Mechanics, installers and careful householders need one pair of pliers that holds thin sheet and wire at the tips, holds bar and pipe further back, and snips soft wire. With ordinary pliers the handles spread too far for the hand on thicker work. We want slip joint pliers with two settings, changed by hand without tools. The setting must never change under load.

They live in a toolbox or van, among damp, oil and dirt, and are used daily for years. The joint must not work loose, and the owner must be able to take up wear. Fasteners, if any, are ISO metric. This is a mid-priced trade tool: cost matters, but not ahead of strength. We plan 50,000 a year.

The maker is a general hand-tool firm with presses, forging hammers, casting suppliers, machining, broaching, welding, heat treatment, plating, wire heading and plastics moulding, and it buys standard hardware.

| Need | Target or limit |
|---|---|
| Length, closed | 185 mm at most |
| Thickness over everything | 22 mm at most |
| Mass | 220 g at most |
| Flat work held with jaws parallel, wide setting | a thickness between 7 and 10 mm |
| Round work | 5 to 15 mm |
| Reach across the handles on any such bar | 90 mm at most |
| Finger room between handles at mid-grip, squeezed shut | 20 mm at least |
| Soft wire cut | 1.5 mm |
| Jaw force over hand force | 1.7 at the tips, 3 on a bar at mid-seat |
| Squeeze at mid-grip without permanent set | 300 N |
| Opening below which the setting cannot change | 60° |
| Play along the pivot, new | 0.2 mm at most |
| Soft handle cover | 75 mm long, 1 mm thick everywhere |

# The design

**What the hand and the work ask for**

1. **Levers.** I put the tips 41 mm ahead of the pivot and the middle of the grips 81 mm behind it. The ratio is 81/41 = 2.0 at the tips. Bar sits about 22 mm ahead, where it is 81/22 = 3.7.

2. **Worst load.** Wire is cut closest to the pivot, 13 mm away at the nearest. A 300 N squeeze gives 300 × 81/13 = 1.87 kN there. The pivot carries jaw force plus hand force, about 2.2 kN.

**Reaching 15 mm without spreading the hand**

3. **Two pivot positions, 8.5 mm apart.** The bar pocket leaves 3.4 mm between crests when the tips meet. With one fixed pivot, a 15 mm bar would open the tool 28° and spread the grips to about 103 mm, over the limit. Moving the pivot 8.5 mm makes the jaws parallel at that gap. The same bar then needs about 8°, and the grips span 59 mm.

4. **No third position.** Two 7.2 mm lobes make a slot 15.7 mm long, with about 5 mm of metal at each end in a joint some 26 mm wide. A third lobe at the same spacing would need a joint about 34 mm wide, for work nobody asked for.

**A pivot that slides only when told to**

5. **Flats and a waist.** The hand and jaw forces push the bolt along the slot, so a plain round bolt in an open slot would slide under load. A spring catch would hold it, but adds pieces that dirt can jam. Instead the bolt has a 7.1 mm shoulder with flats 5.3 mm apart, and the slot has a 5.5 mm waist. The flats pass; the round cannot, by 1.6 mm.

6. **Shift at 80° open.** A double-D hole in the lower half keys the bolt, so opening the tool turns the flats. They line up with the slot at 80°, give or take about 4°: some 2.5° from clearance in the waist and 1° from the keyed hole. That is far from any working angle. In the narrow setting, opening stops at about 96°, where the flats are 16° past the waist and the bolt is trapped again.

7. **The key also guards the nut.** Bolt, nut and lower half turn as one, so working the tool does not unscrew the nut. The bolt head needs no drive.

**Two halves from one forging**

8. **Shape.** Each half is 4.3 mm thick at the joint. Beyond a step 20 mm ahead of the pivot, the jaw has the full 8.6 mm. The handle also returns to a full bar, 8.5 × 8.2 mm, so both grips lie in one plane. Halves pressed from 4.3 mm plate would be cheaper, but flat ones would put the jaws side by side and the tips would miss each other.

9. **Common blank.** One half is the other turned over. Only the pivot hole and the length of the shear edge differ, so one die set serves 100,000 blanks a year. The blank has 6° of draft, rounded edges, a sloping step and 1 mm of stock on the milled faces.

10. **Steel.** The neck just ahead of the grip is the slender place: 3.9 mm thick and about 9 mm wide. The moment is 300 N × 43 mm = 12.9 N·m. Over 3.9 × 9²/6 = 53 mm³ that is 245 MPa, and rounded edges and draft raise it to roughly 320 MPa. Structural steel that yields at 235 MPa would bend. I choose 42CrMo4, hardened and tempered to about 46 HRC, which also keeps the teeth sharp. Black oxide protects it only while it is kept oiled.

11. **Necks that don't rub.** The joint face is a pad that ends on an arc 11 mm behind the pivot. The neck behind it lies 0.4 mm lower. Each neck carries a forged lug, 5 mm across, that meets the edge of the other neck in the wide setting, 1.4° past parallel. Without the lugs an empty squeeze would close the tool until the grips' ends met, and could pinch the hand. A 300 N squeeze puts 300 × 81/21 = 1.2 kN on them; one lug alone would bend at about 180 MPa.

**Teeth for sheet, bar and wire**

12. The flat tips have 12 fine grooves at 0.9 mm pitch, 0.35 mm deep. The pocket has 8 gaps at 1.85 mm pitch, 1 mm deep, on a 20 mm arc. In the throat, bevelled edges slide past each other on the joint face. They lean 10° over the wire to keep it in. The teeth and the throat run straight through the thickness, so they can be broached; the bevel is a separate cut.

**Bolt and nut**

13. **Bolt.** The flatted shoulder has 33.8 mm² at the joint plane, so 2.2 kN gives 65 MPa in shear. It is cold headed from 23MnB4 with its flats, thread rolled, treated to class 10.9 and nickel plated.

14. **Nut.** This is a bought all-metal M5 flange lock nut, DIN 6927. It must hold wherever it is left, because drawing it tight would clamp the joint. The shoulder is 8.2 mm long, 8.5 mm with its cone, against 8.6 mm of steel, so the nut can close the play and later take up wear: about 0.2 mm with 0.1 mm of play left.

**Covers that can't creep off**

15. Soft PVC, 80 Shore A, is moulded over each primed handle. A push-on sleeve would have to stretch over the bar and then close on a neck half as thick. Dipping would also bond, but moulding is the firm's own trade; its price is a faint parting line. The grip is 11.5 mm across and 87.5 mm long, and swells to 13 mm at the neck to cover the steel's corners there.

**Making**

- Halves: forge and trim; mill the flat faces; drill and broach the holes; broach the jaws; cut the shear bevels; tumble, harden, temper, grind and blacken; degrease and prime the handles.
- Slot: drill two 7.0 mm holes, countersink, broach to the figure eight.
- Keyed hole: drill 5.3 mm, broach to the double D.
- Bolt: head, roll, harden, tumble, plate.
- Grips: preheat the handle, mould the vinyl over it.

**Assembly**

1. Mould a grip onto each half.
2. Lay the keyed half joint face up and oil it.
3. Cross the slotted half over it, one lobe above the keyed hole.
4. Drop the bolt in, flats in the key.
5. Run the nut on from behind until 0.1 mm of play is left.
6. Oil the joint and bare steel; try the tips and both settings.

**Check against the brief**

- Length: met, 41 + 124.9 = 166 mm.
- Thickness: met, 18.4 mm from bolt head to bolt end.
- Mass: met, 184 g.
- Parallel flat work: met, 8.5 mm.
- Round work, 5 to 15 mm: met. The pocket closes to 3.4 mm, and 15 mm bar needs about 8° in the wide setting.
- Reach on bar: within 90 mm as drawn, but not assured in forgings. The worst is an 11.5 mm bar in the narrow setting, about 89 mm; thicker bar goes in the wide one, which the lugs keep from closing on less.
- Finger room: met in the narrow setting, 32 mm. In the wide one squeezed empty it is about 21 mm as drawn, too close to call met. There the grips are 23 mm apart with the jaws parallel, and the last 1.4° takes 81 × sin 1.4° = 2 mm. Without the lugs only about 12 mm would be left, 8 mm too little. A lug or neck edge 0.25 mm out of place costs 1 mm of room one way, or adds about 1 mm of reach on bar the other; pivot clearance and flex take more room. These must be added up before release, and the lugs and neck edges coined or milled if forging can't hold them. Both needs must be checked on the first forgings.
- Wire, 1.5 mm: to be tested. At least 1.5 kN is available along the edge.
- Force ratios: met, 2.0 and 3.7.
- 300 N squeeze: the neck takes no set, at roughly 320 MPa against a yield of about 1300 MPa. In the narrow setting the bolt bears on the edges of the waist, and in the wide one too when squeezed empty, since the lugs then push it back along the slot; set and wear there are to be tested. So is how far the lugs bed into the necks when the wide setting is squeezed empty.
- No shift below 60°: met; it starts at about 76°.
- Play: met, 0.1 mm.
- Cover: length met, 87.5 mm. Thickness not yet shown: an estimated 1.1 mm at the thinnest leaves 0.1 mm for errors of forging and moulding. A closer-fitting grip would leave 0.9 mm over some corners and 0.6 mm at the lip, so the outside is 0.2 mm fuller over those corners and 0.5 mm fuller at the lip: 0.9 + 0.2 and 0.6 + 0.5 both give 1.1 mm. The price is a slightly bulkier neck end. The thickness is to be measured on grips cut open, and the mould enlarged wherever it is under 1 mm.
- Damp, oil and years of daily use: not shown. Rusting, the vinyl in oil, and joint wear against the nut's 0.2 mm of take-up need endurance tests.
- Price level: not costed.

Two more trade-offs remain. The shift window is only about 8° wide, so the user must feel for it. The shear takes 2 mm wire only with the tool at least 25° open and the grips some 97 mm or more across, where the hand is weaker.

design.py (build123d, millimetres) builds the pieces and their assembly, and ends with product, the parts list, where each made piece names the folder of its shop programs. Its other words: bodies: what moves as one, the first standing still; joins: how the copies of a body hold; joints: a tree, each at 0 in the pose drawn; after: joints that move first; holds_by: the pair that keeps a setting, or hand, or load; lifted: off the floor for this move; stops: copies that meet at the end of a range; order: each copy with the way it comes from, and how far; show: about six seconds of the product at work; yearly: how many are made in a year; spec: the ratings, loads, sizes and flows of such a product; turn: leaves its place by turning.

FILE: design.py
"""Two-position slip joint pliers: two forged halves, a flatted pivot bolt with a lock nut, and two vinyl grips."""
from functools import cache
from math import asin, atan, cos, degrees, radians, sin, sqrt, tan

from build123d import *


steel, bolt_steel = "alloy steel 42CrMo4", "bolt steel 23MnB4"
vinyl, vinyl_grade = "PVC", "plasticised, 80 Shore A"
far = 50  # cutting outlines reach past the piece

# A half: the jaws meet on x = 0, the pivot lies on y = 0, the joint face on z = 0
half_t = 4.3  # at the joint; the jaw is twice as thick
nose_y, nose_w, nose_r, nose_angle = 41, 1.9, 1.5, 35  # blunt end, and its rounded outer corner
step_y, step_r = 20, 2  # the jaw drops to the joint face
pad_y, pad_r, pad_h = -11, 40, 0.4  # arc behind which the neck lies lower than the joint face
neck_y = -38  # the flat neck turns into the handle
lug_x, lug_y = 9.7, -29  # lug on the neck: in the wide setting it meets the other neck's edge 1.4 degrees past parallel
lug = [(0, -3.4), (2.38, -3.4), (2.72, -0.2), (3.92, 1), (0, 1)]  # its radius and height, from the tip to a foot inside the neck
outline = [  # x, y and corner radius on the parting line: up the back, round the nose, down the front
    (8.4, -40, 0), (4.1, -31.4, 30), (-15.3, -2.8, 37), (-10.7, 28.5, 77), (3, 50.3, 2.7),
    (3, 10.9, 2), (13.5, 6.9, 8), (14.2, -21.6, 160), (17.1, -40, 0)]

# Forging
parting_z, draft_angle = 2, 6
stock = 1  # on each face that is milled
face_edge_r, inner_edge_r = 2, 1.2  # edges of the outer face and of the joint side
slope_l, slope_r = 2, 2  # forged slopes on the joint side

# Handle and grip follow one bow
bow_r, bow_x, bow_y = 130, 21.7, -87  # radius and outermost point of the centre line
handle_w, handle_h, handle_r = 8.5, 8.2, 2.5  # rounded bar in the grip
full_y, handle_end_y = -50, -117  # length over which the bar has its full section
grip_w, grip_fullness, grip_ys = 11.5, 2.7, range(-56, -107, -5)  # the even length between root and dome
grip_lip = [(-37.4, 12.4, 6.5, 2.45, 3.6), (-37.7, 13, 7.1, 2.45, 3.3)]  # y, width, height, z of the middle, fullness
grip_root = [(-38.4, 13.1, 7.5, 2.35, 3.2), (-42, 12.6, 8.8, 1.6, 3.2), (-46, 12.2, 10.2, 0.75, 3), (-51, 11.9, 11.3, 0.1, 2.8)]
grip_dome = [(-110, 11.7, 11.4, 0, 2.7), (-113.5, 11.6, 11.3, 0, 2.7), (-116.5, 11.5, 11.2, 0, 2.6), (-119, 11.2, 10.9, 0, 2.4), (-121, 10, 9.7, 0, 2.2),
             (-122.4, 8.1, 7.9, 0, 2), (-123.3, 6.2, 6.1, 0, 2), (-124, 4.6, 4.6, 0, 2), (-124.6, 3.3, 3.3, 0, 2), (-124.9, 2, 2, 0, 2)]

# Teeth
fine_n, fine_pitch, fine_depth, fine_y = 12, 0.9, 0.35, 40.4
coarse_n, coarse_pitch, coarse_depth, coarse_y = 8, 1.85, 1, 29.4
pocket_r, pocket_y, pocket_depth = 20, 21.5, 2.7  # arc through the roots of the coarse teeth
land = 0.15  # flat on each crest and root
shear_x, notch_y, shear_y = 1.6, 11.7, 14.4  # shear in the throat, for soft wire up to 2 mm: its root, and where it ends
keyed_shear_y = 15.9  # the keyed half's edge stands nearer the pivot, and is longer so that it sweeps all of the other
throat_y = 15.4  # the flank behind the last tooth crosses the centre line
shear_hook = 10  # the edge leans over the wire, so that closing doesn't push it out
shear_angle, shear_l = 84, 5  # its bevel
run_out = [(3, 10.6), (8, 9.7)]  # from the notch onto the forged shoulder

# Joint
pivot_x, slip = 4, 8.5  # pivot beside the centre line; distance between the two settings
lobes = [-pivot_x, slip - pivot_x]  # narrow and wide setting
lobe_d, waist = 7.2, 5.5
lobe_chamfer = 0.25  # clears the radius under the bolt's head
key_af = 5.4  # flats of the keyed hole
shift_angle = 80  # opening at which the flats pass the waist; at full opening they lock again
play = 0.05  # between the halves, and again under the head; set with the lock nut, which also takes up wear
stack = 2 * (half_t + play)
opening, full_opening = 10, 96

# Pivot bolt and nut, ISO metric M5 x 0.8
head_d, rim_h, crown_h = 12.2, 1.7, 0.7
fit = 0.1  # of the shoulder in the lobes and in the keyed hole
shoulder_d, shoulder_af = lobe_d - fit, key_af - fit
shoulder_l, shoulder_cone = 8.2, 0.3  # ends just short of the nut
thread_d, thread_pitch, bolt_l, point = 5, 0.8, 16, 0.5
undercut_d, undercut_l = 3.9, 1.2  # lets the nut run up to the shoulder
thread_z = -shoulder_l - shoulder_cone - undercut_l
nut_af, nut_h, nut_hex_h, flange_d, flange_h = 8, 6.2, 4.5, 11.8, 1  # DIN 6927 M5
edge_r = 0.2


def bow(y):
    """Section plane of the handle at y; its z points to the handle's end."""
    a = asin((y - bow_y) / bow_r)
    return Plane((bow_x - bow_r * (1 - cos(a)), y, 0), x_dir=(cos(a), sin(a), 0), z_dir=(sin(a), -cos(a), 0))


def across(y):
    return Plane.XZ.offset(-y)


def jaw_cut(edge_y):
    """All that the broach takes from the jaw: the nose's end, fine teeth, pocket teeth, throat, and a shear that ends at edge_y."""
    def flat(x, y):
        return [(x, y + land / 2), (x, y - land / 2)]

    def pocket(y):
        return pocket_r - pocket_depth - sqrt(pocket_r**2 - (y - pocket_y) ** 2)

    over = 4
    points = [(run_out[-1][0], nose_y + over), (-nose_w - over, nose_y + over),
              (-nose_w - over, nose_y - over * tan(radians(nose_angle))), (-nose_w, nose_y), (0, nose_y)]
    for y in (fine_y - i * fine_pitch for i in range(fine_n)):
        points += [(0, y + (fine_pitch - land) / 2), *flat(-fine_depth, y), (0, y - (fine_pitch - land) / 2)]
    points.append((0, coarse_y + coarse_depth / 2))
    for y in (coarse_y - i * coarse_pitch for i in range(coarse_n)):
        points += flat(pocket(y), y) + flat(pocket(y - coarse_pitch / 2) + coarse_depth, y - coarse_pitch / 2)
    shear_tip = (shear_x + (edge_y - notch_y) * tan(radians(shear_hook)), edge_y)
    throat = [(0, throat_y)] if edge_y > throat_y else []
    with BuildSketch() as cut:
        Polygon(*points[:-2], *throat, shear_tip, (shear_x, notch_y), *run_out, align=None)
        fillet(cut.vertices().sort_by_distance((-nose_w, nose_y))[0], nose_r)
    return cut.sketch


def make_relief():
    """The room that the forging leaves for the other half: a step behind the jaw, and a lower one behind the pad."""
    jaw, step_top, centre = -half_t - stock, step_y - stock, (0, pad_y + pad_r, 0)
    neck_r, foot_r = pad_r + pad_h, pad_r + pad_h - slope_l
    with BuildPart() as relief:
        with BuildSketch(Plane.YZ) as step:
            Polygon((-far, -far), (far, -far), (far, jaw), (step_top, jaw), (step_top - slope_l, -stock), (-far, -stock), align=None)
            fillet([v for v in step.vertices() if abs(v.X) < far], slope_r)
        extrude(amount=far, both=True)
        with BuildSketch(Plane(centre, x_dir=(1, 0, 0), z_dir=(0, -1, 0))) as neck:
            Polygon((pad_r / 2, -far), (2 * pad_r, -far), (2 * pad_r, pad_h), (neck_r, pad_h), (foot_r, -stock), (pad_r / 2, -stock), align=None)
            fillet([v for v in neck.vertices() if abs(v.X - pad_r) < slope_l], slope_r)
        revolve(axis=Axis(centre, (0, 0, 1)), revolution_arc=-180)
    return relief.part


def make_bar():
    """The handle's rounded bar, drafted from its middle plane."""
    flank = handle_w / 2 - handle_h / 2 * tan(radians(draft_angle))
    with BuildPart() as bar:
        with BuildSketch(bow(handle_end_y)) as section:
            Polygon((handle_w / 2, 0), (flank, handle_h / 2), (-flank, handle_h / 2), (-handle_w / 2, 0), (-flank, -handle_h / 2), (flank, -handle_h / 2), align=None)
            fillet([v for v in section.vertices() if v.Y], handle_r)
        revolve(axis=Axis((bow_x - bow_r, bow_y, 0), (0, 0, 1)), revolution_arc=45)
        with BuildSketch(bow(handle_end_y)):
            add(section.sketch_local)
            split(bisect_by=Plane.YZ)
        revolve(axis=Axis(bow(handle_end_y).origin, (0, 0, 1)), revolution_arc=-180)
        split(bisect_by=across(full_y))
    return bar.part


@cache
def make_forging():
    """The blank of both halves, with stock on its flat faces and on the jaw's face."""
    parting, top = Plane.XY.offset(parting_z), half_t + stock
    with BuildSketch(parting) as plan:
        with BuildLine():
            corners = [(x, y) for x, y, r in outline[::-1]]
            FilletPolyline(corners, radius=[r for x, y, r in outline[-2:0:-1]])
            Line(corners[-1], corners[0])
        make_face()
    with BuildPart() as forging:
        extrude(plan.sketch, 2 * half_t, dir=(0, 0, 1))
        draft(forging.faces().sort_by(Axis.Z)[1:-1], parting, draft_angle)
        mirror(about=parting)
        split(bisect_by=Plane.XY.offset(top), keep=Keep.BOTTOM)
        split(bisect_by=across(neck_y), keep=Keep.BOTTOM)
        add(make_relief(), mode=Mode.SUBTRACT)
        for way, radius in ((1, face_edge_r), (-1, inner_edge_r)):
            edges = [e for f in forging.faces() if way * f.normal_at().Z > 0.3 for e in f.edges()]
            fillet([e for e in edges if edges.count(e) == 1 and e.center().Y > neck_y + 0.1], radius)
        bar = make_bar()
        loft([forging.faces().sort_by(Axis.Y)[0], bar.faces().sort_by(Axis.Y)[-1]], ruled=True)
        add(bar)
        with BuildSketch(Plane((lug_x, lug_y, 0), x_dir=(1, 0, 0), z_dir=(0, -1, 0))) as post:
            Polygon(*lug, align=None)
            fillet([v for v in post.vertices() if v.X > 1 and v.Y < 0], inner_edge_r)
        revolve(axis=Axis((lug_x, lug_y, 0), (0, 0, 1)))
    return forging.part


@cache
def make_half(edge_y=shear_y):
    """The forging with its faces, nose, teeth and shear cut."""
    with BuildPart() as half:
        add(make_forging())
        split(bisect_by=Plane.XY.offset(half_t), keep=Keep.BOTTOM)
        with BuildSketch(Plane.YZ) as joint:
            pad_end = pad_y - slope_l  # the cutter stays clear of the lug
            Polygon((pad_end, 0), (step_y, 0), (step_y, -half_t), (far, -half_t), (far, -far), (pad_end, -far), align=None)
            fillet([v for v in joint.vertices() if (v.X, v.Y) == (step_y, 0)], step_r)
        extrude(amount=far, both=True, mode=Mode.SUBTRACT)
        extrude(jaw_cut(edge_y), far, both=True, mode=Mode.SUBTRACT)
        with BuildSketch(Plane(Pos(shear_x, notch_y) * Rot(0, 0, -shear_hook) * Rot(90, 0, 0))):
            Polygon((0, 0), (1, 0), (1, half_t), (-half_t / tan(radians(shear_angle)), half_t), align=None)
        extrude(amount=-shear_l, mode=Mode.SUBTRACT)
    return half.part


def slot():
    """The figure eight: two lobes and the waist between them."""
    with BuildSketch() as eight:
        with Locations((sum(lobes) / 2, 0)):
            Rectangle(slip, waist)
            with GridLocations(slip, 0, 2, 1):
                Circle(lobe_d / 2)
    return eight.sketch


def keyhole():
    """The double D that keeps the bolt from turning."""
    with BuildSketch() as double_d:
        with Locations((pivot_x, 0)):
            Circle(lobe_d / 2)
            Rectangle(2 * lobe_d, key_af, rotation=-shift_angle, mode=Mode.INTERSECT)
    return double_d.sketch


def make_slotted_half():
    with BuildPart() as half:
        add(make_half())
        with Locations(*[(x, 0, half_t) for x in lobes]):
            CounterSinkHole(waist / 2, lobe_d / 2 + lobe_chamfer, half_t, counter_sink_angle=90)
        extrude(slot(), half_t, both=True, mode=Mode.SUBTRACT)
    return half.part


def make_keyed_half():
    with BuildPart() as half:
        add(make_half(keyed_shear_y))
        extrude(keyhole(), half_t, both=True, mode=Mode.SUBTRACT)
    return half.part


def oval(y, width, height, z, fullness):
    """The grip's section at y; fullness 2 is an ellipse, 4 nearly square."""
    points = []
    for a in (radians(90 + 22.5 * k) for k in range(9)):
        reach = (abs(cos(a)) ** fullness + abs(sin(a)) ** fullness) ** (-1 / fullness) / 2
        points.append((width * reach * cos(a), height * reach * sin(a)))
    with BuildSketch(Plane(bow(y).origin + (0, 0, z), x_dir=(1, 0, 0), z_dir=(0, -1, 0))) as section:
        with BuildLine():
            Spline(points, tangents=[(-1, 0), (1, 0)], tangent_scalars=[1, 1])
            mirror(about=Plane.YZ)
        make_face()
    return section.sketch


@cache
def make_grip_skin():
    """The grip's outside: a rounded lip that hugs the neck, full along the bow, and a dome that runs out in a drip point."""
    body = [(y, grip_w / bow(y).x_dir.X, grip_w, 0, grip_fullness) for y in grip_ys]
    with BuildPart() as skin:
        loft([oval(*row) for row in grip_lip + grip_root[:1]])
        loft([oval(*row) for row in grip_root + body + grip_dome])
    return skin.part


def make_grip():
    with BuildPart() as grip:
        add(make_grip_skin())
        add(make_half(), mode=Mode.SUBTRACT)
    return grip.part


def make_pivot_bolt():
    """The head bears on z = 0."""
    r, neck, root = thread_d / 2, undercut_d / 2, -shoulder_l - shoulder_cone
    with BuildPart() as bolt:
        with BuildSketch(Plane.XZ) as profile:
            with BuildLine():
                crown = TangentArc((0, rim_h + crown_h), (head_d / 2, rim_h), tangent=(1, 0))
                Polyline(crown @ 1, (head_d / 2, 0), (shoulder_d / 2, 0), (shoulder_d / 2, -shoulder_l), (r, root), (neck, root), (neck, thread_z),
                         (r, thread_z), (r, point - bolt_l), (r - point, -bolt_l), (0, -bolt_l), crown @ 0)
            make_face()
            fillet([v for v in profile.vertices() if v.X > r and v.Y >= 0], edge_r)
            fillet([v for v in profile.vertices() if v.X == neck], undercut_l / 3)
        revolve(axis=Axis.Z)
        with BuildSketch():
            with GridLocations(0, shoulder_af + head_d, 1, 2):
                Rectangle(head_d, head_d)
        extrude(amount=-stack, mode=Mode.SUBTRACT)
    return bolt.part


def make_nut():
    # All-metal lock nut: the smooth flange bears on z = 0, the pinched crown grips the thread
    with BuildPart() as nut:
        with BuildSketch():
            RegularPolygon(nut_af / 2, 6, major_radius=False)
        extrude(amount=nut_hex_h)
        with BuildSketch(Plane.XZ):
            Polygon((0, 0), (flange_d / 2, 0), (flange_d / 2, flange_h), (nut_af / 2 - edge_r, 2 * flange_h), (nut_af / 2 - edge_r, nut_hex_h),
                    (nut_af / 2 - flange_h, nut_h), (0, nut_h), align=None)
        revolve(axis=Axis.Z)
        Hole(thread_d / 2)
    return nut.part


rise, heel = bolt_l - stack + half_t, thread_d / 2 - point
rest_y, _, rest_h = grip_dome[1][:3]
tilt = degrees(atan((rise - rest_h / 2) / (-rest_y - heel)))
lying = Pos(0, 0, rise + heel * tan(radians(tilt))) * Rot(tilt, 0, 0)
upper = lying * Rot(0, 0, opening / 2) * Pos(pivot_x, 0, play)
lower = lying * Rot(0, 0, -opening / 2) * Pos(pivot_x, 0, 0) * Rot(0, 180, 0)
pivot = lying * Rot(0, 0, shift_angle - opening / 2)

if __name__ == "__main__":
    grip = make_grip()
    assembly = Compound(children=[
        upper * make_slotted_half(),  # Slotted half-1
        lower * make_keyed_half(),  # Keyed half-1
        upper * grip,  # Grip-1
        lower * grip,  # Grip-2
        pivot * Pos(0, 0, stack - half_t) * make_pivot_bolt(),  # Pivot bolt-1
        pivot * Pos(0, 0, -half_t) * Rot(180, 0, 0) * make_nut(),  # Nut-1
    ])

up, along_slot = Plane(upper).z_dir, Plane(upper).x_dir
product = {
    "name": "Slip joint pliers",
    "yearly": 50000,
    "pieces": {
        "Slotted half": {"folder": "slotted_half", "material": steel, "finish": "blackened steel"},
        "Keyed half": {"folder": "keyed_half", "material": steel, "finish": "blackened steel"},
        "Grip": {"folder": "grip", "material": vinyl, "finish": "#c0101c plastic"},
        "Pivot bolt": {"folder": "pivot_bolt", "material": bolt_steel, "finish": "nickel",
                       "threads": [{"male": True, "d": thread_d, "pitch": thread_pitch, "from": [0, 0, thread_z], "to": [0, 0, -bolt_l]}]},
        "Nut": {"bought": "all-metal prevailing-torque flange nut M5, class 10, zinc plated, DIN 6927", "material": "steel, class 10", "finish": "zinc steel", "grams": 2.2,
                "threads": [{"male": False, "d": thread_d, "pitch": thread_pitch, "from": [0, 0, 0], "to": [0, 0, nut_h]}]},
    },
    "bodies": {"slotted lever": ["Slotted half-1", "Grip-1"], "keyed lever": ["Keyed half-1", "Grip-2", "Pivot bolt-1", "Nut-1"]},
    # Each grip bonds to the primer on its handle, and the bar is thicker than the neck
    "joins": [["Grip-1", "Slotted half-1", "overmould"], ["Grip-2", "Keyed half-1", "overmould"]],
    # The turn and its stops are the narrow setting's; the wide one closes 1.4 degrees further, until the lugs meet the necks, and opens to 117 degrees in all
    "joints": [{"name": "pivot", "type": "turn-slide", "on": "slotted lever", "moves": "keyed lever", "at": lying.position, "axis": along_slot, "about": -up,
                "range": {"turn": [-opening, full_opening - opening], "slide": [0, slip]}, "after": {"pivot.turn": shift_angle - opening}, "holds_by": "hand", "lifted": True}],
    "stops": [{"joint": "pivot.turn", "at": -opening, "between": ["Keyed half-1", "Slotted half-1"]},
              {"joint": "pivot.turn", "at": full_opening - opening, "between": ["Keyed half-1", "Slotted half-1"]},
              {"joint": "pivot.slide", "at": 0, "between": ["Pivot bolt-1", "Slotted half-1"]},
              {"joint": "pivot.slide", "at": slip, "between": ["Pivot bolt-1", "Slotted half-1"]}],
    "order": [
        # The grips aren't slid on: the vinyl flows in from the handle's end and sets in place
        {"put": ["Keyed half-1"]}, {"put": ["Grip-2"], "from": [0, -1, 0], "travel": 90},
        {"group": "slotted lever", "steps": [{"put": ["Slotted half-1"]}, {"put": ["Grip-1"], "from": [0, -1, 0], "travel": 90}]},
        {"put": ["@slotted lever"], "from": up, "travel": 20},
        {"put": ["Pivot bolt-1"], "from": up, "travel": 20},
        {"put": ["Nut-1"], "from": -up, "travel": 10},  # screwed on until the play is right; last of all, the bare steel is oiled
    ],
    "spec": {"size": [None, 165, None], "grams": 184, "loads": [{"joint": "pivot.turn", "newtons": 300}]},
    "show": [
        {"move": {"pivot.turn": -opening}, "seconds": 0.7},
        {"move": {"pivot.turn": shift_angle - opening}, "seconds": 1.2},
        {"move": {"pivot.slide": slip}, "seconds": 0.5},
        {"move": {"pivot.turn": -opening}, "seconds": 1.2},
        {"move": {"pivot.turn": shift_angle - opening}, "seconds": 1},
        {"move": {"pivot.slide": 0}, "seconds": 0.5},
        {"move": {"pivot.turn": 0}, "seconds": 1},
    ],
}
